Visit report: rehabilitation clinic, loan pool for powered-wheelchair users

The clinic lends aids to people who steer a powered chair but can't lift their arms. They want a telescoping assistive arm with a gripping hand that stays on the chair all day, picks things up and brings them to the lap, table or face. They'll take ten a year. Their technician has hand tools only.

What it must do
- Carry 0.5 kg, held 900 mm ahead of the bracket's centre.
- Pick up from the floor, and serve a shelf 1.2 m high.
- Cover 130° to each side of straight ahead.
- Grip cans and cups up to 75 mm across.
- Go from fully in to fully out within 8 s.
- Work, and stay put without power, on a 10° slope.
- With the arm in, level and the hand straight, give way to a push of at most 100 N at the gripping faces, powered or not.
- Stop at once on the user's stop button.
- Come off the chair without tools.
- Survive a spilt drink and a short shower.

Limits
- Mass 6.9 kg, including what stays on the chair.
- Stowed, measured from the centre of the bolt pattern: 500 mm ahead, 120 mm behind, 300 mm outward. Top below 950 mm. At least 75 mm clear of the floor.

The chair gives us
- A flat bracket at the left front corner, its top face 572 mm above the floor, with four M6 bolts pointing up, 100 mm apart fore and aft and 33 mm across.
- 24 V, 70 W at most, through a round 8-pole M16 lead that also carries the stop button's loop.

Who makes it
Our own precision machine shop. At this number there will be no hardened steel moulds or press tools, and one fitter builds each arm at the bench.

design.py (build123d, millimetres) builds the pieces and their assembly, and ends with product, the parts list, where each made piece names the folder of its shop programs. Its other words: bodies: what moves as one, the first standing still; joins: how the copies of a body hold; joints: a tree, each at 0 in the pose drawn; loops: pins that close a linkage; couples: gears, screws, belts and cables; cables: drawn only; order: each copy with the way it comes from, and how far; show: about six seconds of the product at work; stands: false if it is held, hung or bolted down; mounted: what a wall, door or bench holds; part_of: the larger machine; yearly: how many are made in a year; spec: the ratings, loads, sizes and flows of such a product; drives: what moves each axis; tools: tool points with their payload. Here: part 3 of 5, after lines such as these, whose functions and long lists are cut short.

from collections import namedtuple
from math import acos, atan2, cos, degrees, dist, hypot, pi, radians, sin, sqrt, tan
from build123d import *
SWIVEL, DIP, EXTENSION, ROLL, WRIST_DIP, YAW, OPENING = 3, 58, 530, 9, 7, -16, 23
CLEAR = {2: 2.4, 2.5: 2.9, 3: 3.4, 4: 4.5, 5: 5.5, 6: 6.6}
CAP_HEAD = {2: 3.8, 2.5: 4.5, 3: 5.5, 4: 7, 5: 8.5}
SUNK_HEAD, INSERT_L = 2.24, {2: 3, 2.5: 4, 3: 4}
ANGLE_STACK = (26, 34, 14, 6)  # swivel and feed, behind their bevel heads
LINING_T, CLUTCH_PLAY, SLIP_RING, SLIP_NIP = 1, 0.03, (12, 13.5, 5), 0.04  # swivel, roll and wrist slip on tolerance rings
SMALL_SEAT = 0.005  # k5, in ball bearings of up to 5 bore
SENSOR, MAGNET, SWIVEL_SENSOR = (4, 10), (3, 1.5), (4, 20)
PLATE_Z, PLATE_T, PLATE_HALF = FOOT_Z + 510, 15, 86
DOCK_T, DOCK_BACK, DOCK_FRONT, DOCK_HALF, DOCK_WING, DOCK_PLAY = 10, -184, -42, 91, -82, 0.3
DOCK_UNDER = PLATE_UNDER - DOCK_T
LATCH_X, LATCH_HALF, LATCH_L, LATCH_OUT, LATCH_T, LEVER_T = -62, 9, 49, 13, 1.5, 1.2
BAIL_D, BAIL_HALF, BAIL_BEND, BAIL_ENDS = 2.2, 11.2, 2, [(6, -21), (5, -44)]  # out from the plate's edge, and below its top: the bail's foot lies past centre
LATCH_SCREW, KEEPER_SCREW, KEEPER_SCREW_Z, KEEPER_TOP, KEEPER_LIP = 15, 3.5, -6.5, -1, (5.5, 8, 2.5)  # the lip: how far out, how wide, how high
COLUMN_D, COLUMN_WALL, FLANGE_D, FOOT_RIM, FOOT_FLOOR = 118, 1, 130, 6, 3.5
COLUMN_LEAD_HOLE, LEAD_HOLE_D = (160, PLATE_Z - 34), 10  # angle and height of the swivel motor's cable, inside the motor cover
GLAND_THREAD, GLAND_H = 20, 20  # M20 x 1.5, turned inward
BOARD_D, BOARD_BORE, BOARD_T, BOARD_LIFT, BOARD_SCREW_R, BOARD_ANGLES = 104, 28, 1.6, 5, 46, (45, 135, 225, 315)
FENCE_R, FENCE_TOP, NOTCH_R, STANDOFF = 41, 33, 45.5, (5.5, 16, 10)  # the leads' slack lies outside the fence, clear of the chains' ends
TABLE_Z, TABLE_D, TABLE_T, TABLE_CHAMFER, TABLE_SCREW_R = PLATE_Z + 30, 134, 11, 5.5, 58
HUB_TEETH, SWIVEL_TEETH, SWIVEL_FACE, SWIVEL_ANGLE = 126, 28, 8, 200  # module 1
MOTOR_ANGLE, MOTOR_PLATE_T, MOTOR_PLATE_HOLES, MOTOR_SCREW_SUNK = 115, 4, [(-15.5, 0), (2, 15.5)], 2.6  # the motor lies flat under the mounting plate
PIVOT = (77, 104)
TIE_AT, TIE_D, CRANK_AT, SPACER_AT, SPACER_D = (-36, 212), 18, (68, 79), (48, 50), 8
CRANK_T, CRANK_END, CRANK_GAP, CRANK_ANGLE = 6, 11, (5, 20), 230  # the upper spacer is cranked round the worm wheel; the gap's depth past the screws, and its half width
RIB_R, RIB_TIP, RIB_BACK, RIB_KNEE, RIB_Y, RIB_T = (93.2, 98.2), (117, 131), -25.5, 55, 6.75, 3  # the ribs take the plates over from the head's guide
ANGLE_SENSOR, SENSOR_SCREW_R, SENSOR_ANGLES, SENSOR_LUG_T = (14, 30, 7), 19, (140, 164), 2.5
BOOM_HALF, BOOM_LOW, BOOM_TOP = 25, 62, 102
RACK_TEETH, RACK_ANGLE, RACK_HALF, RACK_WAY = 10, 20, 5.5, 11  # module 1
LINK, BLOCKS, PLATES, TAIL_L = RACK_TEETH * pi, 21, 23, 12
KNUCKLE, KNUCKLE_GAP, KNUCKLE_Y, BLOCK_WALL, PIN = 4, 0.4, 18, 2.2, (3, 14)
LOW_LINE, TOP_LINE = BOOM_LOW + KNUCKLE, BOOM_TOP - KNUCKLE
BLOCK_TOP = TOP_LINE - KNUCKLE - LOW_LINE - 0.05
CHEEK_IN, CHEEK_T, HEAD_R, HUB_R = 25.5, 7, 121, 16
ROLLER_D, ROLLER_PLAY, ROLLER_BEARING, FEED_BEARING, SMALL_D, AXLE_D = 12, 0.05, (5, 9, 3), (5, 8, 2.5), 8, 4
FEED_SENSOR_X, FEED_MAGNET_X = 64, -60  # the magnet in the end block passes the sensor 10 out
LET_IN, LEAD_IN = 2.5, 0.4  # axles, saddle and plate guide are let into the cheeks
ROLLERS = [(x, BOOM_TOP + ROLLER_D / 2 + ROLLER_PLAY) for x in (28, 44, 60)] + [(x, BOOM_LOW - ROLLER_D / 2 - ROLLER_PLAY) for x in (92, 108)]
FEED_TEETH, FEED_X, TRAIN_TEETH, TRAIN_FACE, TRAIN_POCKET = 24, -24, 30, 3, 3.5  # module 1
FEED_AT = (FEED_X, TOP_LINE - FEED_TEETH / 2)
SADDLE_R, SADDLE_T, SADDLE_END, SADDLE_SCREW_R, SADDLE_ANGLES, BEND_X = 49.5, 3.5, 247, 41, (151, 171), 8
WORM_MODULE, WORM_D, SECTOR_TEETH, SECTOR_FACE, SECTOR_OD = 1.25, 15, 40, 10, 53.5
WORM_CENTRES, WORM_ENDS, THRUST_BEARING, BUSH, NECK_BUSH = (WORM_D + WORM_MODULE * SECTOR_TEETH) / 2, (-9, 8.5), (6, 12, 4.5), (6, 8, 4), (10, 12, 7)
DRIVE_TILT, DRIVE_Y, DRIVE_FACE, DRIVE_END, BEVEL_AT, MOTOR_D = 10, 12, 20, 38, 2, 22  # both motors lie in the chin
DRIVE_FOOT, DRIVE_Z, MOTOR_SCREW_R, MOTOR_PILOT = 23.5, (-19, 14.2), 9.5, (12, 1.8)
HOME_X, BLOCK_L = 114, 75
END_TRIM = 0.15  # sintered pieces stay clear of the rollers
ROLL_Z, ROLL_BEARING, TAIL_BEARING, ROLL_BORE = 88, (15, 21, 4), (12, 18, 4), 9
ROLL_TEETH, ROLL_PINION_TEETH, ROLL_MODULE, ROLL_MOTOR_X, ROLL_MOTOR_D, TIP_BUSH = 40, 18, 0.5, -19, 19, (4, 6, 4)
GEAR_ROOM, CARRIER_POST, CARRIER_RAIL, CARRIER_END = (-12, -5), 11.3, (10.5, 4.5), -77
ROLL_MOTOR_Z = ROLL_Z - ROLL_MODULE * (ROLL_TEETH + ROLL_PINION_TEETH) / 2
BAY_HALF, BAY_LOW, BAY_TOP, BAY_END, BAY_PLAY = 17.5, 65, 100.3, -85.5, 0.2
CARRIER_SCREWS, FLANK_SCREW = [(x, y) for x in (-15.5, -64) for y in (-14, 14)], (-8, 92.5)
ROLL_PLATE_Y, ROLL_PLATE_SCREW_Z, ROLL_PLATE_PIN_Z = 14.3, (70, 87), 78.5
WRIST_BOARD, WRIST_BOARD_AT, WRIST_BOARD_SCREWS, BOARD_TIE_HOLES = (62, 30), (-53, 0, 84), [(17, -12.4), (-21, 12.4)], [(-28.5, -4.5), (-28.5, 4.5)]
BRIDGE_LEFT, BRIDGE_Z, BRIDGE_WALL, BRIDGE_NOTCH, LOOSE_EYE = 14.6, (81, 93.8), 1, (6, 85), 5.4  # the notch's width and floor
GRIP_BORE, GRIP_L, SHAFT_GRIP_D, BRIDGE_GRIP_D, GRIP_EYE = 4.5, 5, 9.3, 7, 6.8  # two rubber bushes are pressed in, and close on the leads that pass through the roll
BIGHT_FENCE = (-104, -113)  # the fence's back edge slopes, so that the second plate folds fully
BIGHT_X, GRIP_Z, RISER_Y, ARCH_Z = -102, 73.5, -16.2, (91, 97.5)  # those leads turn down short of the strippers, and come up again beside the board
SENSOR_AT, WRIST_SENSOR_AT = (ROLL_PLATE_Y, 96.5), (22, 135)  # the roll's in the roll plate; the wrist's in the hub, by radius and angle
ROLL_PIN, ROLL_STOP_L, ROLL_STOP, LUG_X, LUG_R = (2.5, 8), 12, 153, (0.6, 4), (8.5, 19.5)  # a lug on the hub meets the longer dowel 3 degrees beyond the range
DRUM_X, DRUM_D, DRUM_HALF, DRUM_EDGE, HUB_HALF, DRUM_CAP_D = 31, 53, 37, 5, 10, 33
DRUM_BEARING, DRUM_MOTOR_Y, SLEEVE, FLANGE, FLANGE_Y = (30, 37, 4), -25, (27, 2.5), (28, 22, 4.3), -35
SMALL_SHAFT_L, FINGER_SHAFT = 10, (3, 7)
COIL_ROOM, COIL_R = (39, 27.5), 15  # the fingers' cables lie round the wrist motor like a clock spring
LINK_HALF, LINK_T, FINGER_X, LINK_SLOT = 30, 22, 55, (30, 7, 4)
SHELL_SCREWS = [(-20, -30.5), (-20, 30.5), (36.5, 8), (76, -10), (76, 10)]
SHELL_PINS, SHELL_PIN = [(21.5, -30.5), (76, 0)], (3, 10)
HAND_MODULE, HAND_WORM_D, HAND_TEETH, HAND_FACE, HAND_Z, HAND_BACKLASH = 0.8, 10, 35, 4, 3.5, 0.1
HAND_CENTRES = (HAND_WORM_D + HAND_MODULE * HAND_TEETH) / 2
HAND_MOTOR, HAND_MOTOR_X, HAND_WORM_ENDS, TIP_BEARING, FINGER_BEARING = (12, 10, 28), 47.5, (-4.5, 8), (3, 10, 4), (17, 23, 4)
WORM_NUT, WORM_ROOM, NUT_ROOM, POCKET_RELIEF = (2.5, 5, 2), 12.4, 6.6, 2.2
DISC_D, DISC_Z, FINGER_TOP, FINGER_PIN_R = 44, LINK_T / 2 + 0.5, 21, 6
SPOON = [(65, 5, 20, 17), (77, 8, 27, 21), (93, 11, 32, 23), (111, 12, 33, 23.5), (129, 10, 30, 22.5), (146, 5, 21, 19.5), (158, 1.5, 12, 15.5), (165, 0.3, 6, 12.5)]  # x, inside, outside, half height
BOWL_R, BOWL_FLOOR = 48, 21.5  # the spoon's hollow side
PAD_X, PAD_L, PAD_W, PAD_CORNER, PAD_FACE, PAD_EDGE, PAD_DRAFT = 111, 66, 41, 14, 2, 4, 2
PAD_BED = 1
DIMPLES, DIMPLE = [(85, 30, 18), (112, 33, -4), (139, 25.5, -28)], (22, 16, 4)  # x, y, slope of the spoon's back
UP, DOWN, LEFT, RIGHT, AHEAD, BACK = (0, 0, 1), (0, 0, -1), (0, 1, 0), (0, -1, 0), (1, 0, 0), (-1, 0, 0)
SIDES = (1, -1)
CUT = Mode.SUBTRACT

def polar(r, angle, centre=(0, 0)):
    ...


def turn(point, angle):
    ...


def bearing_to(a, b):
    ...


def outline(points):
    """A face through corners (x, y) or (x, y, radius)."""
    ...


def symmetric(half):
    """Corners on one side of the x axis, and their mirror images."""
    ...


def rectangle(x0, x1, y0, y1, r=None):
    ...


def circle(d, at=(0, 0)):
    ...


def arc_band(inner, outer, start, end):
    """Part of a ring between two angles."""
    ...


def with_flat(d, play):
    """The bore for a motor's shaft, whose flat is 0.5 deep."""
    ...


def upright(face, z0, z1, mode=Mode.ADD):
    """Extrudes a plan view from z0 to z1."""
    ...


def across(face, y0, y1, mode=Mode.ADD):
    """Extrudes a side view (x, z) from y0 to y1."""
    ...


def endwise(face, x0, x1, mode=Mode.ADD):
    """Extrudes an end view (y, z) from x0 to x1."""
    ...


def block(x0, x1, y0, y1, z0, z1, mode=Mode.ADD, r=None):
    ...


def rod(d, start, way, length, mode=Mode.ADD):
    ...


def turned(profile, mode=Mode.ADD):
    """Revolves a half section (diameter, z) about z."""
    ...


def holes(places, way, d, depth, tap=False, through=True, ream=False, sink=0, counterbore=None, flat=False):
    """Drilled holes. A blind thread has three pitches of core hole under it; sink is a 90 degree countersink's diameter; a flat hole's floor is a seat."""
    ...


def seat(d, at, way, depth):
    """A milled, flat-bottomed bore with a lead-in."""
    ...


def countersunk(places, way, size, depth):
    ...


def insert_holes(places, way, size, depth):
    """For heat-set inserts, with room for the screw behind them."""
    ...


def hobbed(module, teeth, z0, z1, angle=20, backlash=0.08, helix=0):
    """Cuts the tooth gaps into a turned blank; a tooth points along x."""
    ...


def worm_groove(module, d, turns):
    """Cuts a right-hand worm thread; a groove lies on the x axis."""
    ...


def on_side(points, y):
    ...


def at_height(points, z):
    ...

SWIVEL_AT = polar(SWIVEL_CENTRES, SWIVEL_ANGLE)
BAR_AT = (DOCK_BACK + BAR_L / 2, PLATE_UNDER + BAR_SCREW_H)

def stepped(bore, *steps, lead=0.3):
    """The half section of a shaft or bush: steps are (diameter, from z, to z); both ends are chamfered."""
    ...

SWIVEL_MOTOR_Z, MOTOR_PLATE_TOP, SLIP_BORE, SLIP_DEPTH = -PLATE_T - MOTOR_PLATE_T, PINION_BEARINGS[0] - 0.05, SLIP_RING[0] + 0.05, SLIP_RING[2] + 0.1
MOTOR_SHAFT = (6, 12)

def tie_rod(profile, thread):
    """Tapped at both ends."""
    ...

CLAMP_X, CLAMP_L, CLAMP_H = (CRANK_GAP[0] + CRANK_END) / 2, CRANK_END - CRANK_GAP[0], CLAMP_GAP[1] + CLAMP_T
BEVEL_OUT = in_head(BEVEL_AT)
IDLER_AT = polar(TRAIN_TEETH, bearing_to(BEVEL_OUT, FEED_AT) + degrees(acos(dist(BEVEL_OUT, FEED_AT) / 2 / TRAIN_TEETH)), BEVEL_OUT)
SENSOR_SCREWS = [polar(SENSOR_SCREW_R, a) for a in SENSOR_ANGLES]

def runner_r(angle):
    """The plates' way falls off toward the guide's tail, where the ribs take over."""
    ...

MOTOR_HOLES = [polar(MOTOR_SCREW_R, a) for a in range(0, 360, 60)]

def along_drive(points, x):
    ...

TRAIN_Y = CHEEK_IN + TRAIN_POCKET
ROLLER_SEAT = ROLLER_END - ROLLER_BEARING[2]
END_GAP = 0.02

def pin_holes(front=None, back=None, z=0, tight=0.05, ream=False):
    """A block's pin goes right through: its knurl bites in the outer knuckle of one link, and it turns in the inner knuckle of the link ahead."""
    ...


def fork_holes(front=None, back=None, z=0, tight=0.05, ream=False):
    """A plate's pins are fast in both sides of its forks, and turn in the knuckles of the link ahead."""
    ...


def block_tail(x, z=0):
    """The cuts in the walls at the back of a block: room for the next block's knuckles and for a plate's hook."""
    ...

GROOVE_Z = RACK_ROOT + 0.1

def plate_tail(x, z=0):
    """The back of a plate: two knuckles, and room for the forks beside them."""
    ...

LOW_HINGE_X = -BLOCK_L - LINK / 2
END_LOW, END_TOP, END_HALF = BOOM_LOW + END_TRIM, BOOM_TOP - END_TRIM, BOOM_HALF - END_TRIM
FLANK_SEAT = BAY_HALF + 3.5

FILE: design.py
def make_end_block():
    """Ties both chains together. The roll unit slides in from the front, with wrist and hand on it and all their leads plugged in."""
    wall_top, back = LOW_LINE + BLOCK_TOP, LOW_HINGE_X + END_GAP
    with BuildPart() as end:
        across(outline([(0, END_LOW, 1), (0, END_TOP, 1), (-BLOCK_L - KNUCKLE, END_TOP, KNUCKLE - END_TRIM), (-BLOCK_L - KNUCKLE, wall_top + 0.05, KNUCKLE - 0.1), (-BLOCK_L + 5, wall_top + 0.05),
                        (-BLOCK_L + 5, wall_top - 0.15), (back, wall_top - 0.15), (back, LOW_LINE + KNUCKLE), (back - KNUCKLE, LOW_LINE + KNUCKLE), (back - KNUCKLE, END_LOW, KNUCKLE)]), -END_HALF, END_HALF)
        plate_tail(-BLOCK_L, TOP_LINE)
        block_tail(LOW_HINGE_X, LOW_LINE)
        for side in SIDES:
            across(rectangle(-50, -14, 74, 92, 4), side * (BOOM_HALF - 5), side * BOOM_HALF, CUT)
            across(rectangle(-84, -68, 75, 87, 3), side * (BOOM_HALF - 1), side * BOOM_HALF, CUT)
            holes(on_side([FLANK_SCREW], side * BOOM_HALF), (0, -side, 0), CLEAR[2], BOOM_HALF - BAY_HALF, counterbore=(4.4, BOOM_HALF - FLANK_SEAT))
        block(BAY_END, 0, -BAY_HALF, BAY_HALF, BAY_LOW, wall_top + 0.05, CUT)
        block(-BLOCK_L + 7, 0, -BAY_HALF, BAY_HALF, BAY_LOW, BAY_TOP, CUT)
        block(back - 1, BAY_END + 1, -BAY_HALF, BAY_HALF, LOW_LINE + KNUCKLE, wall_top, CUT)
        rod(ROLL_MOTOR_D + 0.6, (0, 0, ROLL_MOTOR_Z), BACK, -BAY_END, CUT)
        for side in SIDES:  # lead-ins
            upright(outline([(0, side * BAY_HALF), (0, side * (BAY_HALF + 0.8)), (-0.8, side * BAY_HALF)]), BAY_LOW, BAY_TOP, CUT)
        holes([(-23, 0, BOOM_TOP)], DOWN, 15, 3)
        holes([(FEED_MAGNET_X, 0, END_LOW)], UP, MAGNET[0] + 0.1, BAY_LOW - END_LOW)
        countersunk(at_height(CARRIER_SCREWS, END_LOW), UP, 2.5, BAY_LOW - END_LOW)
        fork_holes(back=-BLOCK_L, z=TOP_LINE, ream=True)
        pin_holes(back=LOW_HINGE_X, z=LOW_LINE, ream=True)
    return end.part


UNIT_HALF, UNIT_TOP, ROLL_MOTOR_SEAT = BAY_HALF - BAY_PLAY, BAY_TOP - BAY_PLAY, ROLL_MOTOR_X + 4.5
ROLL_MOTOR_HOLES = [(side * 7, 0) for side in SIDES]
ROLL_MOTOR_SCREWS = [(y, ROLL_MOTOR_Z) for y, _ in ROLL_MOTOR_HOLES]
ROLL_PLATE_SCREWS = [(side * ROLL_PLATE_Y, z) for side in SIDES for z in ROLL_PLATE_SCREW_Z]
ROLL_PLATE_PINS = [(side * ROLL_PLATE_Y, ROLL_PLATE_PIN_Z) for side in SIDES]
WRIST_BOARD_PLACES = [(WRIST_BOARD_AT[0] + x, y, WRIST_BOARD_AT[2]) for x, y in WRIST_BOARD_SCREWS]


def make_roll_carrier():
    """Holds the roll motor, the wrist board and the rear bearings of both gears, which are bored in one set-up"""
    (wall, front), (rail, rail_t) = GEAR_ROOM, CARRIER_RAIL
    with BuildPart() as carrier:
        block(ROLL_MOTOR_X, front, -UNIT_HALF, UNIT_HALF, BAY_LOW, UNIT_TOP)
        upright(outline(symmetric([(ROLL_MOTOR_X, rail, 2.1), (CARRIER_END, rail), (CARRIER_END, UNIT_HALF), (wall, UNIT_HALF)])), BAY_LOW, BAY_LOW + rail_t)
        for (x, _, z), side in zip(WRIST_BOARD_PLACES, (-1, 1)):
            block(x - 3, x + 3, side * rail, side * UNIT_HALF, BAY_LOW, z)
        block(wall, 0, -CARRIER_POST, CARRIER_POST, BAY_LOW, UNIT_TOP, CUT)
        seat(TAIL_BEARING[1] - 0.01, (wall, 0, ROLL_Z), BACK, TAIL_BEARING[2] + 0.1)
        holes([(wall, 0, ROLL_Z)], BACK, TAIL_BEARING[1] - 2, wall - ROLL_MOTOR_X)
        holes([(wall, 0, ROLL_MOTOR_Z)], BACK, BUSH[1], wall - ROLL_MOTOR_X, ream=True)  # the same bore takes the pinion's bush and the motor's pilot
        holes(along_drive(ROLL_MOTOR_SCREWS, wall), BACK, 2.2, wall - ROLL_MOTOR_X, counterbore=(4.2, wall - ROLL_MOTOR_SEAT))
        holes(along_drive(ROLL_PLATE_SCREWS, front), BACK, 2, 6, tap=True, through=False)
        holes(along_drive(ROLL_PLATE_PINS, front), BACK, ROLL_PIN[0] - 0.02, 4.5, ream=True, through=False)
        holes([(front, *SENSOR_AT)], BACK, SENSOR[0] + 0.2, front - ROLL_MOTOR_X)
        holes([p for p in at_height(CARRIER_SCREWS, BAY_LOW) if p[0] > ROLL_MOTOR_X], UP, 2.5, 6.5, tap=True, through=False)
        holes([p for p in at_height(CARRIER_SCREWS, BAY_LOW) if p[0] < ROLL_MOTOR_X], UP, 2.5, rail_t, tap=True)
        holes(WRIST_BOARD_PLACES, DOWN, 2, 5.2, tap=True, through=False)
        for side in SIDES:
            holes(on_side([FLANK_SCREW], side * UNIT_HALF), (0, -side, 0), 2, UNIT_HALF - CARRIER_POST, tap=True)
    return carrier.part


def make_roll_plate():
    """Dowelled to the carrier; holds the front bearings of both gears, and its lip keeps the wrist on"""
    back = GEAR_ROOM[1]
    with BuildPart() as plate:
        block(back, 0, -UNIT_HALF, UNIT_HALF, BAY_LOW, UNIT_TOP)
        seat(ROLL_BEARING[1] - 0.01, (back, 0, ROLL_Z), AHEAD, ROLL_BEARING[2])
        rod(ROLL_BEARING[1] - 1.5, (back, 0, ROLL_Z), AHEAD, -back, CUT)
        holes([(back, 0, ROLL_MOTOR_Z)], AHEAD, TIP_BUSH[1], -back, ream=True)
        holes(along_drive(ROLL_PLATE_PINS, back), AHEAD, ROLL_PIN[0] + 0.02, -back, ream=True)
        holes([(back, *SENSOR_AT)], AHEAD, SENSOR[0] + 0.1, -back)
        countersunk(along_drive(ROLL_PLATE_SCREWS, 0), BACK, 2, -back)
    return plate.part


def make_wrist_board():
    """The controller and drivers of the four small motors; the boom cable is tied to the holes in its tail"""
    with BuildPart() as board:
        block(-WRIST_BOARD[0] / 2, WRIST_BOARD[0] / 2, -WRIST_BOARD[1] / 2, WRIST_BOARD[1] / 2, 0, BOARD_T)
        holes(at_height(WRIST_BOARD_SCREWS + BOARD_TIE_HOLES, 0), UP, 2.2, BOARD_T)
    return board.part


BOARD_TAIL, BOARD_TOP = WRIST_BOARD_AT[0] - WRIST_BOARD[0] / 2, WRIST_BOARD_AT[2] + BOARD_T
EYE_Y, EYE_Z, GRIP_Y = -RACK_WAY - BRIDGE_WALL - LOOSE_EYE / 2, BRIDGE_Z[1] - BRIDGE_WALL - LOOSE_EYE / 2, BRIDGE_WALL + GRIP_EYE / 2 - UNIT_HALF


def make_lead_bridge():
    """Sits on the wrist board's tail, under its rear screw. The roll's leads turn freely in its eye, which the end block's wall closes, and are gripped under the board.
    Its fence keeps their bight outside the chain rib, which reaches in here at full lift; the boom cable lies in its notch"""
    (low, top), (notch, floor), (screw_x, screw_y, under) = BRIDGE_Z, BRIDGE_NOTCH, WRIST_BOARD_PLACES[1]
    back, deck, foot, ring = BOARD_TAIL - GRIP_L, BOARD_TOP + BRIDGE_WALL, BRIDGE_LEFT - screw_y, GRIP_EYE / 2 + BRIDGE_WALL
    with BuildPart() as bridge:
        block(back, BOARD_TAIL, -UNIT_HALF, BRIDGE_LEFT, low, deck)
        block(back, BOARD_TAIL, -notch / 2, notch / 2, floor, deck, CUT)
        block(back, BOARD_TAIL, -UNIT_HALF, -RACK_WAY, deck, top)
        endwise(rectangle(-BOOM_HALF, EYE_Y + LOOSE_EYE / 2, EYE_Z - LOOSE_EYE / 2, EYE_Z + LOOSE_EYE / 2, 2), back, BOARD_TAIL, CUT)
        across(outline([(back, low), (back, top - BRIDGE_WALL), (BIGHT_FENCE[0], top - BRIDGE_WALL, 6), (BIGHT_FENCE[1], low, 1.5)]), -RACK_WAY, -RACK_WAY - BRIDGE_WALL)
        endwise(circle(2 * ring, (GRIP_Y, GRIP_Z)) + rectangle(GRIP_Y - ring, GRIP_Y + ring, GRIP_Z, under - 0.1), BOARD_TAIL, BOARD_TAIL + GRIP_L)
        holes([(BOARD_TAIL, GRIP_Y, GRIP_Z)], AHEAD, GRIP_EYE, GRIP_L, sink=GRIP_EYE + 0.6)
        block(BOARD_TAIL, BOARD_TAIL + 2, -UNIT_HALF, -RACK_WAY, BOARD_TOP, deck)
        block(BOARD_TAIL, screw_x + foot, screw_y - foot, BRIDGE_LEFT, BOARD_TOP, deck)
        holes([(screw_x, screw_y, BOARD_TOP)], UP, CLEAR[2], BRIDGE_WALL)
    return bridge.part


ROLL_COLLAR, ROLL_SPIGOT, HUB_SCREW_X, ROLL_FLAT = 1.5, 12.5, 8, 6
ROLL_TOOTH_ENDS = (GEAR_ROOM[0] + 0.3, GEAR_ROOM[1] - 0.5)
PINION_TOOTH_ENDS, PINION_BORE_END = (GEAR_ROOM[0] + 0.15, GEAR_ROOM[1] - 0.15), ROLL_MOTOR_X + SMALL_SHAFT_L + 0.2
SHAFT_JOURNALS = [(TAIL_BEARING[0] + 0.01, GEAR_ROOM[0] - TAIL_BEARING[2], ROLL_TOOTH_ENDS[1] + 0.05), (ROLL_BEARING[0] + 0.01, GEAR_ROOM[1], ROLL_COLLAR)]
PINION_JOURNALS = [(BUSH[0] - 0.01, GEAR_ROOM[0] - BUSH[2], PINION_TOOTH_ENDS[0]), (TIP_BUSH[0] - 0.01, PINION_TOOTH_ENDS[1], GEAR_ROOM[1] + TIP_BUSH[2])]
ROLL_SHAFT = stepped(ROLL_BORE, SHAFT_JOURNALS[0], (16.5, SHAFT_JOURNALS[0][2], GEAR_ROOM[1]), SHAFT_JOURNALS[1], (14, ROLL_COLLAR, ROLL_SPIGOT))
GEAR_BORES = [(SLIP_BORE, GEAR_ROOM[0], ROLL_TOOTH_ENDS[1] - SLIP_DEPTH), (SLIP_RING[1], ROLL_TOOTH_ENDS[1] - SLIP_DEPTH, ROLL_TOOTH_ENDS[1])]
ROLL_GEAR = [GEAR_BORES[0][:2], (13.8, GEAR_ROOM[0]), (13.8, ROLL_TOOTH_ENDS[0]), *[(ROLL_MODULE * (ROLL_TEETH + 2), z) for z in ROLL_TOOTH_ENDS],
             (SLIP_RING[1], ROLL_TOOTH_ENDS[1]), GEAR_BORES[1][:2], (SLIP_BORE, GEAR_BORES[0][2])]
ROLL_PINION = stepped(0, PINION_JOURNALS[0], (ROLL_MODULE * (ROLL_PINION_TEETH + 2), *PINION_TOOTH_ENDS), PINION_JOURNALS[1], lead=0.2)


def make_roll_shaft():
    """Hollow, for the hand's cables; flats drive the hub, and a screw across both keeps it on"""
    with BuildPart() as shaft:
        turned(ROLL_SHAFT)
        for side in SIDES:
            block(-6, 6, side * ROLL_FLAT, side * 8, ROLL_COLLAR, ROLL_SPIGOT, CUT)
        holes([(7, 0, HUB_SCREW_X)], BACK, 3, 3, tap=True)
    return shaft.part


def make_roll_gear():
    """Lies between the shaft's collar and the tail bearing, and drives through the slip ring in its bore"""
    with BuildPart() as gear:
        turned(ROLL_GEAR)
        hobbed(ROLL_MODULE, ROLL_TEETH, *ROLL_TOOTH_ENDS)
    return gear.part


def make_roll_pinion():
    """Runs between its own two bushes; the motor's shaft only turns it"""
    with BuildPart() as pinion:
        turned(ROLL_PINION)
        hobbed(ROLL_MODULE, ROLL_PINION_TEETH, *PINION_TOOTH_ENDS, backlash=0.05)
        upright(with_flat(4, 0.08), ROLL_PINION[0][1], PINION_BORE_END, CUT)
    return pinion.part


# ---------------------------------------------------------------- wrist and hand: the origin is the drum's centre
SPIGOT_END = HUB_HALF + 0.5 + DRUM_BEARING[2]
HUB_SCREW_AT, SLEEVE_END = (HUB_SCREW_X - DRUM_X, 0, -12.6), DRUM_MOTOR_Y - SLEEVE[1]
DRUM_MOTOR_SCREWS = [(x, SLEEVE_END, z) for z, x in MOTOR_HOLES]
ROLL_MAGNET_AT, WRIST_SENSOR = (LUG_X[0] - DRUM_X, SENSOR_AT[0], SENSOR_AT[1] - ROLL_Z), polar(*WRIST_SENSOR_AT)  # each magnet faces its own sensor when its axis stands at zero
LUG_ANGLE = bearing_to(ROLL_PLATE_PINS[1], (0, ROLL_Z))
LUG_HALF = 180 - ROLL_STOP - degrees(atan2(ROLL_PIN[0] / 2, dist(ROLL_PLATE_PINS[1], (0, ROLL_Z))))


def make_wrist_hub():
    """The drum's middle ring, on the roll shaft; the wrist motor lies in it and in its sleeve."""
    collar = ROLL_COLLAR - DRUM_X
    with BuildPart() as hub:
        across(circle(DRUM_D), -HUB_HALF, HUB_HALF)
        with BuildSketch(Plane.YZ.offset(collar)):
            RectangleRounded(2 * HUB_HALF, 24, 9)
        with BuildSketch(Plane.YZ.offset(-16)):
            RectangleRounded(2 * HUB_HALF - 0.4, 40, 9)
        loft()
        extrude(Plane.YZ.offset(LUG_X[0] - DRUM_X) * arc_band(*LUG_R, LUG_ANGLE - LUG_HALF, LUG_ANGLE + LUG_HALF), LUG_X[1] - LUG_X[0], dir=AHEAD)
        rod(MAGNET[0] + 0.1, ROLL_MAGNET_AT, AHEAD, MAGNET[1], CUT)
        across(circle(DRUM_BEARING[0] + 2), -HUB_HALF - 0.5, HUB_HALF + 0.5)
        across(circle(DRUM_BEARING[0] + 0.04), -SPIGOT_END, SPIGOT_END)
        across(circle(SLEEVE[0]), SLEEVE_END, -SPIGOT_END)
        across(circle(MOTOR_D + 0.3), DRUM_MOTOR_Y, SPIGOT_END, CUT)
        across(arc_band(10, 13.6, 153, 207), 0, SPIGOT_END, CUT)  # the cables' way past the motor
        block(ROLL_SPIGOT - DRUM_X, -8, -4.5, 8, -5, 5, CUT)
        across(circle(SENSOR[0] + 0.2, WRIST_SENSOR), -1, HUB_HALF, CUT)  # the wrist's home sensor, and its lead's way
        block(WRIST_SENSOR[0] - 2.3, WRIST_SENSOR[0] + 2.3, -6.5, -0.5, 0, WRIST_SENSOR[1] + 2.3, CUT)
        block(ROLL_SPIGOT - DRUM_X, WRIST_SENSOR[0], -6.5, -0.5, 0, 7.5, CUT)
        extrude(Plane.YZ.offset(collar) * (circle(14.2) & rectangle(-ROLL_FLAT - 0.1, ROLL_FLAT + 0.1, -8, 8)), ROLL_SPIGOT - ROLL_COLLAR + 0.2, dir=AHEAD, mode=CUT)
        holes([Vector(HUB_SCREW_AT) - Vector(0, 0, 8)], UP, 3.2, 14.5, counterbore=(6, 8))
        holes([(0, SLEEVE_END, 0)], LEFT, MOTOR_PILOT[0] + 0.2, SLEEVE[1])
        countersunk(DRUM_MOTOR_SCREWS, LEFT, 2, SLEEVE[1])
    return hub.part


FLANGE_L = SLEEVE_END - 0.4 - FLANGE_Y
FLANGE_BOSS = FLANGE_L - FLANGE[2]
DRIVE_HUB = stepped(5, (SLIP_RING[0], 0, FLANGE_L))
DRIVE_FLANGE = [(SLIP_RING[1] + 0.6, 0), (19.4, 0), (20, 0.3), (20, FLANGE_BOSS), (FLANGE[0], FLANGE_BOSS), (FLANGE[0], FLANGE_L - 0.3), (FLANGE[0] - 0.6, FLANGE_L),
                (SLIP_BORE, FLANGE_L), (SLIP_BORE, SLIP_DEPTH), (SLIP_RING[1], SLIP_DEPTH), (SLIP_RING[1], 0.3)]
DRUM_CAP_BORE = MOTOR_D + 1
DRUM_CAP = [(DRUM_CAP_BORE, -4.5), (31, -4.5), (31, -3), (27, -3), (27, -1.5), (DRUM_CAP_D, -1.5), (DRUM_CAP_D, -0.4), (DRUM_CAP_D - 0.8, 0), (0, 0), (0, -1.5), (DRUM_CAP_BORE, -1.5)]


def make_drive_hub():
    """Sits on the flat of the motor's shaft, inside the slip ring"""
    with BuildPart() as hub:
        turned(DRIVE_HUB)
        upright(with_flat(MOTOR_SHAFT[0], 0.06), 0, FLANGE_L, CUT)
    return hub.part


def make_drive_flange():
    """The slip ring in its bore drives it, and its flats turn the hand"""
    with BuildPart() as flange:
        turned(DRIVE_FLANGE)
        for side in SIDES:
            block(-15, 15, side * FLANGE[1] / 2, side * 15, 0, FLANGE_L, CUT)
    return flange.part


def make_drum_cap():
    with BuildPart() as cap:
        turned(DRUM_CAP)
    return cap.part


FINGER_SEAT_D, WHEEL_ROOM = FINGER_BEARING[1] - 0.04, LINK_T / 2 - 1 - FINGER_BEARING[2]
WORM_NECK_X, WORM_TIP_X = HAND_MOTOR_X + 0.2, FINGER_X + HAND_WORM_ENDS[1]
SLEEVE_ROOM, FLAT_X, FLAT_ENDS = SLEEVE[0] + 2, FLANGE[1] / 2 + 0.05, (FLANGE_Y + FLANGE_BOSS - 0.1, SLEEVE_END - 0.2)  # two flats take the drive flange


def worm_seats(half):
    """The plan and depth of the pockets for both worms' bearings, as they are milled into a shell's split face. The tip bearing's has a wall at each end, and relieved corners."""
    pockets = []
    for side in SIDES:
        y, r, x0, x1 = -side * HAND_CENTRES, TIP_BEARING[1] / 2, WORM_TIP_X, WORM_TIP_X + TIP_BEARING[2]
        tip = rectangle(x0, x1, y - r, y + r)
        for edge in (y - r, y + r - POCKET_RELIEF):
            tip += rectangle(x0 - POCKET_RELIEF / 2, x1 + POCKET_RELIEF / 2, edge, edge + POCKET_RELIEF, POCKET_RELIEF / 2)
        neck = rectangle(HAND_MOTOR_X - 0.5, FINGER_X + HAND_WORM_ENDS[0], y - FEED_BEARING[1] / 2, y + FEED_BEARING[1] / 2)
        pockets += [(tip, r + side * half * HAND_Z), (neck, FEED_BEARING[1] / 2 + side * half * HAND_Z)]
    return pockets

def hand_shell(half):
    """Half of the hand link and of both drum ends: 1 is the upper one. The split face, both dowels' holes, the drive flange's flats and all bearing seats are machined."""
    top, gap, tip = LINK_T / 2, HUB_HALF + 0.5, WORM_TIP_X
    with BuildPart() as link:
        upright(outline([(0, -LINK_HALF), (FINGER_X + LINK_HALF, -LINK_HALF, LINK_HALF), (FINGER_X + LINK_HALF, LINK_HALF, LINK_HALF), (0, LINK_HALF)]), -top, top)
        fillet([e for e in link.edges() if abs(abs(e.center().Z) - top) < 0.01 and e.center().X > 1], 3)
    with BuildPart() as shell:
        across(circle(DRUM_D), -DRUM_HALF, DRUM_HALF)
        fillet(shell.edges().filter_by(GeomType.CIRCLE), DRUM_EDGE)
        add(link.part)
        split(bisect_by=Plane.XY, keep=Keep.TOP if half > 0 else Keep.BOTTOM)
        across(circle(DRUM_D + 3), -gap, gap, CUT)
        for side in SIDES:
            across(circle(DRUM_BEARING[1]), side * gap, side * SPIGOT_END, CUT)
            across(circle(DRUM_BEARING[1] - 3), side * SPIGOT_END, side * (SPIGOT_END + 1), CUT)
            across(circle(31.3), side * (DRUM_HALF - 4.7), side * (DRUM_HALF - 2.9), CUT)
            across(circle(27.3), SPIGOT_END if side > 0 else FLANGE_Y + FLANGE_BOSS, side * DRUM_HALF, CUT)
            across(circle(DRUM_CAP_D + 0.3), side * (DRUM_HALF - 1.5), side * DRUM_HALF, CUT)
            y, z = -side * HAND_CENTRES, side * HAND_Z
            width, height, length = HAND_MOTOR
            block(HAND_MOTOR_X - length - 0.3, HAND_MOTOR_X, y - width / 2 - 0.25, y + width / 2 + 0.25, z - height / 2 - 0.25, z + height / 2 + 0.25, CUT)  # the motor floats on its shaft
            block(HAND_MOTOR_X - 3.5, HAND_MOTOR_X, y / 2, y, side * WHEEL_ROOM, z - side * (height / 2 + 0.25), CUT)  # its pocket opens squarely into the wheels' room
        for plan, depth in worm_seats(half):
            upright(plan, *sorted((0, half * depth)), CUT)
        for x0, x1, d in ((FINGER_X + HAND_WORM_ENDS[0] - 0.3, tip - 3, WORM_ROOM), (tip - 3, tip + TIP_BEARING[2] + 3.6, NUT_ROOM)):
            rod(d, (x0, half * HAND_CENTRES, -half * HAND_Z), AHEAD, x1 - x0, CUT)
            cradle = outline([(-d / 2, -1), (d / 2, -1), (d / 2, HAND_Z + d / 2, d / 2), (-d / 2, HAND_Z + d / 2, d / 2)])
            extrude(Plane((x0, -half * HAND_CENTRES, 0), x_dir=(0, half, 0), z_dir=AHEAD) * cradle, x1 - x0, dir=AHEAD, mode=CUT)
        across(circle(SLEEVE_ROOM), -SPIGOT_END, FLAT_ENDS[1], CUT)
        across(circle(SLEEVE_ROOM) & rectangle(-FLAT_X, FLAT_X, -SLEEVE_ROOM, SLEEVE_ROOM), *FLAT_ENDS, CUT)
        across(circle(COIL_ROOM[0]), SPIGOT_END + 1, COIL_ROOM[1], CUT)
        block(10, 20, 15.5, 26, -HAND_Z - height / 2 - 0.25, 6.5, CUT)  # ways for the finger motors' leads
        block(10, 32.4, 15.5, 24, 0, 6.5, CUT)
        block(28.8, 32.4, -14, 16, 0, 5.8, CUT)
        upright(circle(HAND_MODULE * (HAND_TEETH + 2) + 1, (FINGER_X, 0)), -WHEEL_ROOM, WHEEL_ROOM, CUT)
        upright(circle(FINGER_SEAT_D, (FINGER_X, 0)), -top + 1, top - 1, CUT)
        upright(circle(FINGER_BEARING[1] - 2.4, (FINGER_X, 0)), -top, top, CUT)
        holes(at_height(SHELL_PINS, 0), (0, 0, half), SHELL_PIN[0] + (-0.03 if half > 0 else 0.02), SHELL_PIN[1] / 2 + 0.5, ream=True, through=False, sink=SHELL_PIN[0] + 2 * LEAD_IN)
        if half > 0:
            block(DRUM_D / 2 - 2, LINK_SLOT[0], -LINK_SLOT[1], LINK_SLOT[1], top - LINK_SLOT[2], top, CUT)
            across(circle(MAGNET[0] + 0.1, WRIST_SENSOR), gap, gap + MAGNET[1], CUT)
            insert_holes(at_height(SHELL_SCREWS, 0), UP, 2.5, 7)
        else:
            holes(at_height(SHELL_SCREWS, -DRUM_D / 2), UP, CLEAR[2.5], DRUM_D / 2, counterbore=(5, DRUM_D / 2 - 6))
    return shell.part


def make_upper_shell():
    return hand_shell(1)


def make_lower_shell():
    return hand_shell(-1)


HAND_WORM_OD, HAND_BORE_END = HAND_WORM_D + 2 * HAND_MODULE, HAND_MOTOR_X + FINGER_SHAFT[1] + 0.2 - FINGER_X
NUT_THREAD, NECK_END = (HAND_WORM_ENDS[1] + TIP_BEARING[2] - 1.4, HAND_WORM_ENDS[1] + TIP_BEARING[2] + WORM_NUT[2] + 0.8), WORM_NECK_X + FEED_BEARING[2] - FINGER_X
HAND_JOURNALS = [(FEED_BEARING[0] + SMALL_SEAT, WORM_NECK_X - FINGER_X, NECK_END), (TIP_BEARING[0] + SMALL_SEAT, HAND_WORM_ENDS[1], NUT_THREAD[0])]
HAND_WORM = stepped(0, HAND_JOURNALS[0], (5.8, NECK_END, HAND_WORM_ENDS[0]), (HAND_WORM_OD, HAND_WORM_ENDS[0], 3.3), (4.5, 3.3, HAND_WORM_ENDS[1]), HAND_JOURNALS[1], (WORM_NUT[0], *NUT_THREAD), lead=0.2)
HAND_OD, HAND_LEAD_ANGLE = HAND_MODULE * (HAND_TEETH + 2), degrees(atan2(HAND_MODULE, HAND_WORM_D))
HAND_SIDES = (HAND_Z - HAND_FACE / 2, HAND_Z + HAND_FACE / 2)
FINGER_WHEEL = [(AXLE_D, 0.2), (8, 0.2), (8, HAND_SIDES[0]), (HAND_OD, HAND_SIDES[0]), (HAND_OD, HAND_SIDES[1]), (18.5, HAND_SIDES[1]), (18.5, WHEEL_ROOM), (17, WHEEL_ROOM), (17, DISC_Z - 0.3), (16.4, DISC_Z), (AXLE_D, DISC_Z)]
FINGER_SEAT, FINGER_FLOAT = FINGER_TOP - 4, 0.3
FINGER_AXLE = stepped(0, (AXLE_D - 0.03, -FINGER_SEAT - FINGER_FLOAT, FINGER_SEAT), lead=0.2)
FINGER_PINS = [(0, side * FINGER_PIN_R) for side in SIDES]


def make_finger_worm():
    """Runs in its own two bearings; a nut clamps the tip bearing, which takes the thrust both ways. The motor's shaft only turns it"""
    with BuildPart() as worm:
        turned(HAND_WORM)
        worm_groove(HAND_MODULE, HAND_WORM_D, range(-3, 2))
        upright(with_flat(FINGER_SHAFT[0], 0.08), HAND_WORM[0][1], HAND_BORE_END, CUT)
    return worm.part


def make_finger_wheel():
    """Both wheels sit on one axle, and steady each other"""
    with BuildPart() as wheel:
        turned(FINGER_WHEEL)
        hobbed(HAND_MODULE, HAND_TEETH, *HAND_SIDES, backlash=HAND_BACKLASH, helix=HAND_LEAD_ANGLE)
        holes(at_height(FINGER_PINS, DISC_Z), DOWN, 1.98, 6, ream=True, through=False)
    return wheel.part


def make_finger_axle():
    """Fast in the left wheel; the right wheel and finger turn on it"""
    return tie_rod(FINGER_AXLE, 2.5)


def oval(length, width):
    return Face(Wire([Edge.make_ellipse(length / 2, width / 2)]))


BED_R, PAD_T = BOWL_R + PAD_BED, BOWL_FLOOR + PAD_BED - PAD_FACE
PAD_PLACE = Plane((PAD_X, BOWL_FLOOR + PAD_BED, 0), x_dir=AHEAD, z_dir=RIGHT).location


def pad_back(height):
    """The drum that a pad's back lies on, as the pad lies: its lowest line on z = 0."""
    across(circle(2 * BED_R, (0, BED_R)), -height, height, Mode.INTERSECT)


def pad_bed():
    with BuildPart(mode=Mode.PRIVATE) as bed:
        block(-PAD_L / 2 - 0.2, PAD_L / 2 + 0.2, -PAD_W / 2 - 0.2, PAD_W / 2 + 0.2, 0, PAD_T, r=PAD_CORNER + 0.2)
        pad_back(PAD_W)
    return bed.part


def make_finger():
    """A spoon on a slim arm. The other finger is the same piece, turned over."""
    with BuildPart() as arm:
        disc = DISC_D / 2
        with BuildSketch(Plane.XY.offset(DISC_Z)):
            with BuildLine():
                rim = CenterArc((0, 0), disc, 55, 238)
                TangentArc(rim @ 0, (34, 12), tangent=-(rim % 0))
                Polyline((34, 12), (70, 23), (96, 28), (96, 15), (65, 5.5), rim @ 1)
            make_face()
        extrude(amount=FINGER_TOP - DISC_Z)
        fillet(arm.edges().group_by(Axis.Z)[-1], 2.5)
    with BuildPart() as finger:
        for x, inside, outside, half in SPOON:
            with BuildSketch(Plane.YZ.offset(x)):
                add(outline([(inside, -half, 1.5), (outside, -half, 0.55 * (outside - inside)), (outside, half, 0.55 * (outside - inside)), (inside, half, 1.5)]))
        loft()
        add(arm.part)
        upright(circle(2 * BOWL_R, (PAD_X, BOWL_FLOOR - BOWL_R)), -PAD_W, PAD_W, CUT)
        add(PAD_PLACE * pad_bed(), mode=CUT)
        for x, y, slope in DIMPLES:
            outward = Vector(*polar(1, 90 + slope))
            extrude(Plane(Vector(x, y) - outward * DIMPLE[2], x_dir=polar(1, slope), z_dir=outward) * oval(*DIMPLE[:2]), 8, dir=outward, mode=CUT)
        upright(Pos(45, 1) * Rot(0, 0, 21) * rectangle(-16, 20, -1, 1), FINGER_TOP - 1.2, FINGER_TOP + 1, CUT)
        holes([(0, 0, FINGER_TOP)], DOWN, AXLE_D + 0.1, FINGER_TOP - DISC_Z, counterbore=(6.4, FINGER_TOP - FINGER_SEAT))
        holes(at_height(FINGER_PINS, FINGER_TOP), DOWN, 2.05, FINGER_TOP - DISC_Z, ream=True)
    return finger.part


def make_pad():
    """A foam cushion that fills the spoon's hollow, and gives round what it holds."""
    with BuildPart() as pad:
        with BuildSketch():
            RectangleRounded(PAD_L, PAD_W, PAD_CORNER)
        extrude(amount=PAD_T, taper=PAD_DRAFT)
        fillet(pad.edges().group_by(Axis.Z)[-1], PAD_EDGE)
        pad_back(PAD_W)
    return pad.part


# ---------------------------------------------------------------- bought parts
def screw(kind, size, length):
    """ISO 4762 cap, ISO 10642 countersunk, ISO 7380 button or ISO 4026 set screw."""
    head = {"cap": [(CAP_HEAD.get(size), 0), (CAP_HEAD.get(size), size), (0, size)], "set": [(size, 0), (0, 0)],
            "sunk": [(size, -0.62 * size), (SUNK_HEAD * size, 0), (0, 0)],
            "button": [(1.9 * size, 0), (1.9 * size, 0.1 * size), (1.5 * size, 0.37 * size), (0.8 * size, 0.55 * size), (0, 0.55 * size)]}[kind]
    top = head[-1][1]
    with BuildPart() as fastener:
        turned([(0, -length), (0.77 * size, -length), (size, 0.12 * size - length), *([(size, 0)] if kind in ("cap", "button") else []), *head])
        with BuildSketch(Plane.XY.offset(top)):
            RegularPolygon({"cap": 0.4, "set": 0.25}.get(kind, 0.32) * size, 6, major_radius=False)
        extrude(amount=-0.42 * size, mode=CUT)
    return fastener.part


def insert(size):
    with BuildPart() as bush:
        upright(circle(size + 1) - circle(size), -INSERT_L[size], 0)
    return bush.part


def washer(bore, d, thickness):
    with BuildPart() as ring:
        upright(circle(d) - circle(bore), 0, thickness)
    return ring.part


def nut(size, flats, height):
    corners, lead = flats / cos(radians(30)), 0.09 * flats
    with BuildPart() as blank:
        turned([(size, 0), (flats, 0), (corners + 0.1, lead / 1.5), (corners + 0.1, height - lead / 1.5), (flats, height), (size, height)])
        with BuildSketch():
            RegularPolygon(flats / 2 + 0.005, 6, major_radius=False)
        extrude(amount=height, mode=Mode.INTERSECT)
    return blank.part


def disc_spring(bore, d, thickness, height):
    """As fitted; its rim lies on z = 0."""
    with BuildPart() as spring:
        turned([(bore, height - thickness), (d - 1, 0), (d, 0), (d, thickness), (bore + 1, height), (bore, height)])
    return spring.part


def slip_ring():
    """A tolerance ring, a little into shaft and bore. Its waves are 0.15 higher when free, and are not drawn"""
    bore, d, width = SLIP_RING
    return washer(bore - SLIP_NIP, d + SLIP_NIP, width)


def standoff():
    flats, length, stud = STANDOFF
    with BuildPart() as post:
        with BuildSketch():
            RegularPolygon(flats / 2, 6, major_radius=False)
        extrude(amount=length)
        rod(3, (0, 0, 0), DOWN, stud)
        holes([(0, 0, length)], DOWN, 3, 8)
    return post.part


def dowel(d, length):
    with BuildPart() as pin:
        turned(stepped(0, (d, 0, length), lead=d / 10))
    return pin.part


def race(bearing, outer, share=0.32):
    """One ring of a bearing, with its share of the balls and seals."""
    bore, outside, width = bearing
    between = bore + share * (outside - bore)
    with BuildPart() as ring:
        upright(circle(outside) - circle(between) if outer else circle(between) - circle(bore), 0, width)
    return ring.part


def thrust_race(outer):
    """Outer is the housing washer; inner is the shaft washer, drawn with the balls"""
    bore, outside, width = THRUST_BEARING
    with BuildPart() as ring:
        upright(circle(outside) - circle(bore + 0.25) if outer else circle(outside - 0.2) - circle(bore), *((width - 1.5, width) if outer else (0, width - 1.5)))
    return ring.part


def sintered_bush(bore, d, length, flange=0):
    """Its bore as it stands once pressed in; a flange lies behind z = 0."""
    with BuildPart() as bush:
        upright(circle(d) - circle(bore + 0.02), -flange, length - flange)
        if flange:
            upright(circle(d + 3) - circle(d), -flange, 0)
    return bush.part


def can(d, stack):
    """The half section of a gearmotor behind z = 0, with a seam behind its gearhead and motor; the encoder is narrower."""
    points, z = [(d, 0)], 0
    for length in filter(None, stack[:3]):
        z -= length
        points += [(d, z + 0.5), (d - 1, z), (d, z - 0.5)]
    return points[:-1] + [(d - 6, z), (d - 6, z - stack[3])] * bool(stack[3]) + [(0, -sum(stack))]


def gearmotor(d, stack, pilot, shaft, screws=()):
    with BuildPart() as case:
        turned([(0, pilot[1]), pilot, (pilot[0], 0), *can(d, stack)])
        holes([(0, 0, pilot[1])], DOWN, shaft + 0.04, pilot[1] + 6, counterbore=(shaft + 3, 0.5))
        holes(at_height(screws, 0), DOWN, 2, 5)
    return case.part


def motor_shaft(d, length, flat_from):
    with BuildPart() as shaft:
        turned(stepped(0, (d, -6, length), lead=0.2))
        block(d / 2 - 0.5, d, -d, d, flat_from, length, CUT)
    return shaft.part


def angle_motor(pilot=None, screws=()):
    """A gearmotor with brake and bevel head; it lies along x, and its output points along z."""
    half, face = MOTOR_D / 2, pilot[1] if pilot else 0
    with BuildPart() as case:
        block(-half, half, -half, half, -MOTOR_D, 0, r=1)
        revolve(Plane.XZ * outline([(half - z, d / 2 - half) for d, z in [(0, 0), *can(MOTOR_D, ANGLE_STACK)]]), Axis((0, 0, -half), AHEAD))
        if pilot:
            upright(circle(pilot[0]), 0, face)
        holes([(0, 0, face)], DOWN, MOTOR_SHAFT[0] + 0.04, face + 6)
        holes(at_height(screws, 0), DOWN, 2, 5)
    return case.part


def make_finger_motor():
    width, height, length = HAND_MOTOR
    with BuildPart() as case:
        block(-width / 2, width / 2, -height / 2, height / 2, -9, 0)
        upright(circle(width) & rectangle(-width, width, -height / 2, height / 2), -length, -9)
        holes([(0, 0, 0)], DOWN, 3.04, 6)
    return case.part


# A toggle latch, drawn shut: x along the plate's edge, y out from it, z above its top.
def make_latch_base():
    """Its ears carry the bail, and stop the lever past centre."""
    low, high, ear = DOCK_UNDER - PLATE_Z, -PLATE_T - 0.5, LATCH_HALF - LEVER_T - 0.3
    with BuildPart() as base:
        across(rectangle(-LATCH_SCREW - 3.5, LATCH_SCREW + 3.5, low, high, 3), 0, LATCH_T)
        for side in SIDES:
            endwise(outline([(0, low), (LATCH_OUT - 1.5, low, 4), (LATCH_OUT - 1.5, high - 1, 4), (0, high)]), side * (ear - LATCH_T), side * ear)
        rod(BAIL_D + 0.06, (-LATCH_HALF, *BAIL_ENDS[0]), AHEAD, 2 * LATCH_HALF, CUT)
        holes([(side * LATCH_SCREW, LATCH_T, low + DOCK_T / 2) for side in SIDES], RIGHT, CLEAR[3], LATCH_T)
    return base.part


def make_latch_lever():
    """A pressed channel. Its top hooks over the keeper's lip, and its foot is pulled out to open it."""
    top, inside, (lip, lip_w, _) = KEEPER_TOP + LEVER_T, LATCH_HALF - LEVER_T, KEEPER_LIP
    back = lambda under: [(LATCH_OUT - 1 - under, top - under, 4 - under), (LATCH_OUT - under, -17, 60), (LATCH_OUT - 1 - under, -LATCH_L + under, 4 - under)]
    with BuildPart() as lever:
        endwise(outline([(0.2, top), *back(0), (0.2, -LATCH_L)]), -LATCH_HALF, LATCH_HALF)
        fillet([e for e in lever.edges() if abs(e.center().X) > inside and e.center().Y > 1], LEVER_T)
        endwise(outline([(0, KEEPER_TOP), *back(LEVER_T), (0, LEVER_T - LATCH_L)]), -inside, inside, CUT)
        endwise(outline([(0, -12), (9, -14.5, 3), (9, -36, 3), (1.5, -40.5, 3), (1.5, -LATCH_L), (0, -LATCH_L)]), -LATCH_HALF, LATCH_HALF, CUT)
        block(-lip_w / 2 - 0.3, lip_w / 2 + 0.3, lip - 0.3, lip + LATCH_T + 1, KEEPER_TOP, top, CUT)
        rod(BAIL_D + 0.06, (-LATCH_HALF, *BAIL_ENDS[1]), AHEAD, 2 * LATCH_HALF, CUT)
    return lever.part


def make_latch_bail():
    """A wire loop from the base's ears round both flanks of the lever to its foot."""
    head, foot = BAIL_ENDS
    with BuildPart() as bail:
        with BuildLine() as loop:
            FilletPolyline((-BAIL_HALF, *head), (BAIL_HALF, *head), (BAIL_HALF, *foot), (-BAIL_HALF, *foot), radius=BAIL_BEND, close=True)
        with BuildSketch(Plane((0, *head), z_dir=AHEAD)):
            Circle(BAIL_D / 2)
        sweep(path=loop.line)
    return bail.part


def make_keeper():
    """The lever pulls it down, and its lip in the lever's slot keeps the arm from sliding out."""
    (lip, lip_w, lip_h), half, low, under = KEEPER_LIP, LATCH_HALF - LEVER_T - 0.3, KEEPER_SCREW_Z - 4, KEEPER_TOP - LATCH_T
    with BuildPart() as keeper:
        endwise(outline([(0, low), (LATCH_T, low), (LATCH_T, under, 0.5), (lip + LATCH_T, under, 1.4), (lip + LATCH_T, KEEPER_TOP), (0, KEEPER_TOP, 2)]), -half, half)
        across(outline([(-lip_w / 2, KEEPER_TOP), (lip_w / 2, KEEPER_TOP), (lip_w / 2, KEEPER_TOP + lip_h, 1.5), (-lip_w / 2, KEEPER_TOP + lip_h, 1.5)]), lip, lip + LATCH_T)
        holes([(side * KEEPER_SCREW, LATCH_T, KEEPER_SCREW_Z) for side in SIDES], RIGHT, CLEAR[3], LATCH_T)
    return keeper.part


def make_socket():
    with BuildPart() as socket:
        turned([(0, 8), (16, 8), (16, 0), (24, 0), (24, -3), (16, -3), (16, -16), (13, -16), (13, -6), (0, -6)])
    return socket.part


def make_plug():
    with BuildPart() as plug:
        turned([(0, -6), (13, -6), (13, -16), (16, -16), (16, -10), (24, -10), (25, -11), (25, -17), (19, -19), (19, -38), (14, -50), (0, -50)])
    return plug.part


def make_gland():
    with BuildPart() as gland:
        turned([(13, -5), (GLAND_THREAD, -5), (GLAND_THREAD, 0), (GLAND_THREAD, GLAND_H - 2), (16, GLAND_H), (13, GLAND_H)])
        for z, height in ((0, 3), (7, 9)):
            with BuildSketch(Plane.XY.offset(z)):
                RegularPolygon(11, 6, major_radius=False)
                Circle(6.5, mode=CUT)
            extrude(amount=height)
    return gland.part


def make_grommet():
    under, lip = -COLUMN_WALL - 0.3, LEAD_HOLE_D + 3
    with BuildPart() as grommet:
        turned([(4, under - 1.5), (lip - 2, under - 1.5), (lip, under), (LEAD_HOLE_D, under), (LEAD_HOLE_D, 0), (lip, 0), (lip - 2, 1.5), (4, 1.5)])
    return grommet.part


def make_magnet():
    with BuildPart() as magnet:
        upright(circle(MAGNET[0]), 0, MAGNET[1])
    return magnet.part


def barrel_sensor(d, length):
    """Its face lies on z = 0."""
    with BuildPart() as sensor:
        turned(stepped(0, (d, 0, length), lead=0.2))
    return sensor.part


def make_angle_sensor():
    """Reads the head's angle on the fixed shaft, so that it holds after a slip."""
    bore, d, length = ANGLE_SENSOR
    with BuildPart() as case:
        upright(circle(d), 0, length)
        upright(arc_band(d / 2 - 1, SENSOR_SCREW_R + 3, SENSOR_ANGLES[0] - 9, SENSOR_ANGLES[1] + 9), length - SENSOR_LUG_T, length)
        upright(circle(bore + 4.1), 0, length, CUT)
        holes(at_height(SENSOR_SCREWS, length), DOWN, CLEAR[2], SENSOR_LUG_T)
    return case.part


# ---------------------------------------------------------------- where the links lie
def hinges(start, count, way):
    """Hinge centres one link apart along a way, from the boom's end back into the column."""
    points, k = [start], 1
    while len(points) <= count:
        here = points[-1]
        while dist(way[k], here) < LINK or (k == 1 and way[1][0] > here[0]):
            k += 1
        a, b = (here if k == 1 else way[k - 1]), way[k]
        run = ((b[0] - a[0]) / dist(a, b), (b[1] - a[1]) / dist(a, b))
        along = (here[0] - a[0]) * run[0] + (here[1] - a[1]) * run[1]
        reach = along + sqrt(LINK ** 2 - dist(a, here) ** 2 + along ** 2)
        points.append((a[0] + reach * run[0], a[1] + reach * run[1]))
    return points


def chains(extension, dip):
    """Each block's and each plate's front hinge and slope in the head."""
    plumb, front = 180 + dip, HOME_X + extension
    hanging = lambda way: way + [polar(900, plumb + 90, way[-1])]
    r = hypot(SADDLE_R + KNUCKLE + 0.1, LINK / 2)
    first = bearing_to((0, 0), (BEND_X, LOW_LINE)) + degrees(acos(r / hypot(BEND_X, LOW_LINE)))
    low = hanging([(1000, LOW_LINE), (BEND_X, LOW_LINE), *[polar(r, first + (plumb - first) * k / 60) for k in range(61)]])
    crest = (FEED_X - 2.5 - (FEED_X - 2.5 - front + BLOCK_L) % LINK, TOP_LINE)  # the first hinge that is past the pinion
    r0, a0 = hypot(*crest), bearing_to((0, 0), crest)
    lying = lambda a: max(runner_r(a) + KNUCKLE + 0.05, RIB_R[1] - GROOVE_Z + 0.3)
    radius = lambda a: max(r0 - 0.35 * (a - a0), hypot(lying(a - 4), LINK / 2))
    rib = turn((RIB_BACK + GROOVE_Z - 0.8 - PIVOT[0], RIB_KNEE - PIVOT[1]), dip)
    top = hanging([(1000, TOP_LINE), crest, *[polar(radius(a), a) for a in (122 + (plumb - 127) * k / 60 for k in range(61))], rib])
    plates = hinges((front - BLOCK_L, TOP_LINE), PLATES, top)
    last, angle, tail = hypot(*plates[-1]), bearing_to((0, 0), plates[-1]) % 360, TAIL_L - KNUCKLE
    rest = lying(angle + 4) + 0.4 if angle + 4 > dip + sum(RIB_TIP) / 2 else runner_r(angle + 4) + KNUCKLE + 0.05
    droop = angle + 180 - degrees(acos(min(1, (last ** 2 + tail ** 2 - rest ** 2) / (2 * last * tail))))
    lines = hinges((front + LOW_HINGE_X, LOW_LINE), BLOCKS, low), plates + [polar(tail, min(droop, plumb + 90), plates[-1])]  # the tail stop hangs plumb, or lies on the guide
    return [[(a, bearing_to(b, a) % 360 if bearing_to(b, a) < -90 else bearing_to(b, a)) for a, b in zip(line, line[1:])] for line in lines]


def aim(at, way, x=None):
    """Puts a piece's origin at a point, with its z axis along a way."""
    return Plane(at, x_dir=x, z_dir=way).location


def each(frame, places, way):
    return [frame * aim(at, way) for at in places]


def wheel_at(centre, y, angle=0):
    """A round piece across the arm, turned by an angle."""
    return aim((centre[0], y, centre[1]), LEFT, (cos(radians(angle)), 0, sin(radians(angle))))


def meshing(angle, teeth, other_teeth, toward):
    """The angle at which a second gear, lying toward that side, meshes with the first."""
    return toward + 180 + 180 / other_teeth - (angle - toward) * teeth / other_teeth


def both_sides(frame, points, y):
    """Screws or pins from the left, then from the right."""
    return [place for side in SIDES for place in each(frame, on_side(points, side * y), (0, side, 0))]


FLOOR, DECK = Location(), Pos(0, 0, PLATE_Z)
HUB = DECK * Rot(0, 0, SWIVEL - 90)
TURRET = HUB * Pos(0, 0, TABLE_Z - PLATE_Z)
HEAD = TURRET * Pos(PIVOT[0], 0, PIVOT[1]) * Rot(0, DIP, 0)
CRANK = TURRET * Pos(CRANK_AT[0], 0, CRANK_AT[1]) * Rot(0, -CRANK_ANGLE, 0)
COIL_CLAMP = CRANK * aim((CLAMP_X, 0, -CRANK_T / 2), DOWN, AHEAD)
DRIVE = HEAD * Rot(0, -DRIVE_TILT, 0) * Pos(0, 0, WORM_CENTRES)
TIP = HEAD * Pos(HOME_X + EXTENSION, 0, 0)
WRIST = TIP * Pos(DRUM_X, 0, ROLL_Z) * Rot(ROLL, 0, 0)
HAND = WRIST * Rot(0, WRIST_DIP, 0)
PALMS = [HAND * Pos(FINGER_X, 0, 0) * Rot(flip, 0, 0) for flip in (0, 180)]
FINGER_ANGLES = [OPENING / 2 + side * YAW for side in SIDES]
FINGERS = [palm * Rot(0, 0, angle) for palm, angle in zip(PALMS, FINGER_ANGLES)]
BLOCK_LINKS, PLATE_LINKS = ([HEAD * Pos(x, 0, z) * Rot(0, -slope, 0) for (x, z), slope in chain] for chain in chains(EXTENSION, DIP))

SWIVEL_TOOTH = 360 / SWIVEL_TEETH
SWIVEL_TURN = SWIVEL_ANGLE + (meshing(SWIVEL - 90, HUB_TEETH, SWIVEL_TEETH, SWIVEL_ANGLE) - SWIVEL_ANGLE) % SWIVEL_TOOTH
SWIVEL_DRIVE = DECK * Pos(SWIVEL_AT) * Rot(0, 0, SWIVEL_TURN)
MOTOR_SEAT = DECK * Pos(SWIVEL_AT) * Rot(0, 0, MOTOR_ANGLE)
PITCH_WORM = DRIVE * aim((0, DRIVE_Y, 0), AHEAD, DOWN) * Rot(0, 0, SECTOR_TEETH * (DIP - DRIVE_TILT))
FEED_TURN = 90 - degrees((HOME_X + EXTENSION - BLOCK_L - FEED_X) % pi / (FEED_TEETH / 2))
IDLER_TURN = meshing(FEED_TURN, TRAIN_TEETH, TRAIN_TEETH, bearing_to(FEED_AT, IDLER_AT))
BEVEL_TURN = meshing(IDLER_TURN, TRAIN_TEETH, TRAIN_TEETH, bearing_to(IDLER_AT, BEVEL_OUT))
BEVEL_FACE, FLIP = -DRIVE_Y - MOTOR_D / 2, Rot(180, 0, 0)
ROLL_AXIS = WRIST * aim((-DRUM_X, 0, 0), AHEAD, DOWN)
ROLL_MOTOR = TIP * aim((ROLL_MOTOR_X, 0, ROLL_MOTOR_Z), AHEAD, LEFT)
ROLL_DRIVE = ROLL_MOTOR * Rot(0, 0, 90 + (180 - ROLL * ROLL_TEETH) / ROLL_PINION_TEETH)

DRUM_AXIS = HAND * aim((0, FLANGE_Y, 0), LEFT, UP)
FINGER_MOTORS = [palm * aim((HAND_MOTOR_X - FINGER_X, -HAND_CENTRES, HAND_Z), AHEAD, LEFT) for palm in PALMS]
FINGER_DRIVES = [motor * Rot(0, 0, -HAND_TEETH * (angle + 90)) for motor, angle in zip(FINGER_MOTORS, FINGER_ANGLES)]
LATCHES = [DECK * Pos(LATCH_X, side * PLATE_HALF, 0) * Rot(0, 0, 90 - 90 * side) for side in SIDES]
BARS = [aim((BAR_AT[0], side * DOCK_HALF, BAR_AT[1]), (0, side, 0), (-side, 0, 0)) for side in SIDES]
PIN_LINKS = [*BLOCK_LINKS, *PLATE_LINKS]
ROLLER_SEATS = [HEAD * wheel_at(at, y) for at in ROLLERS for y in (-ROLLER_SEAT - ROLLER_BEARING[2], ROLLER_SEAT)]
END_SEAT, FEED_SEAT = (HEAD * wheel_at(FEED_AT, y) for y in (CHEEK_IN, -TRAIN_Y - FEED_BEARING[2]))
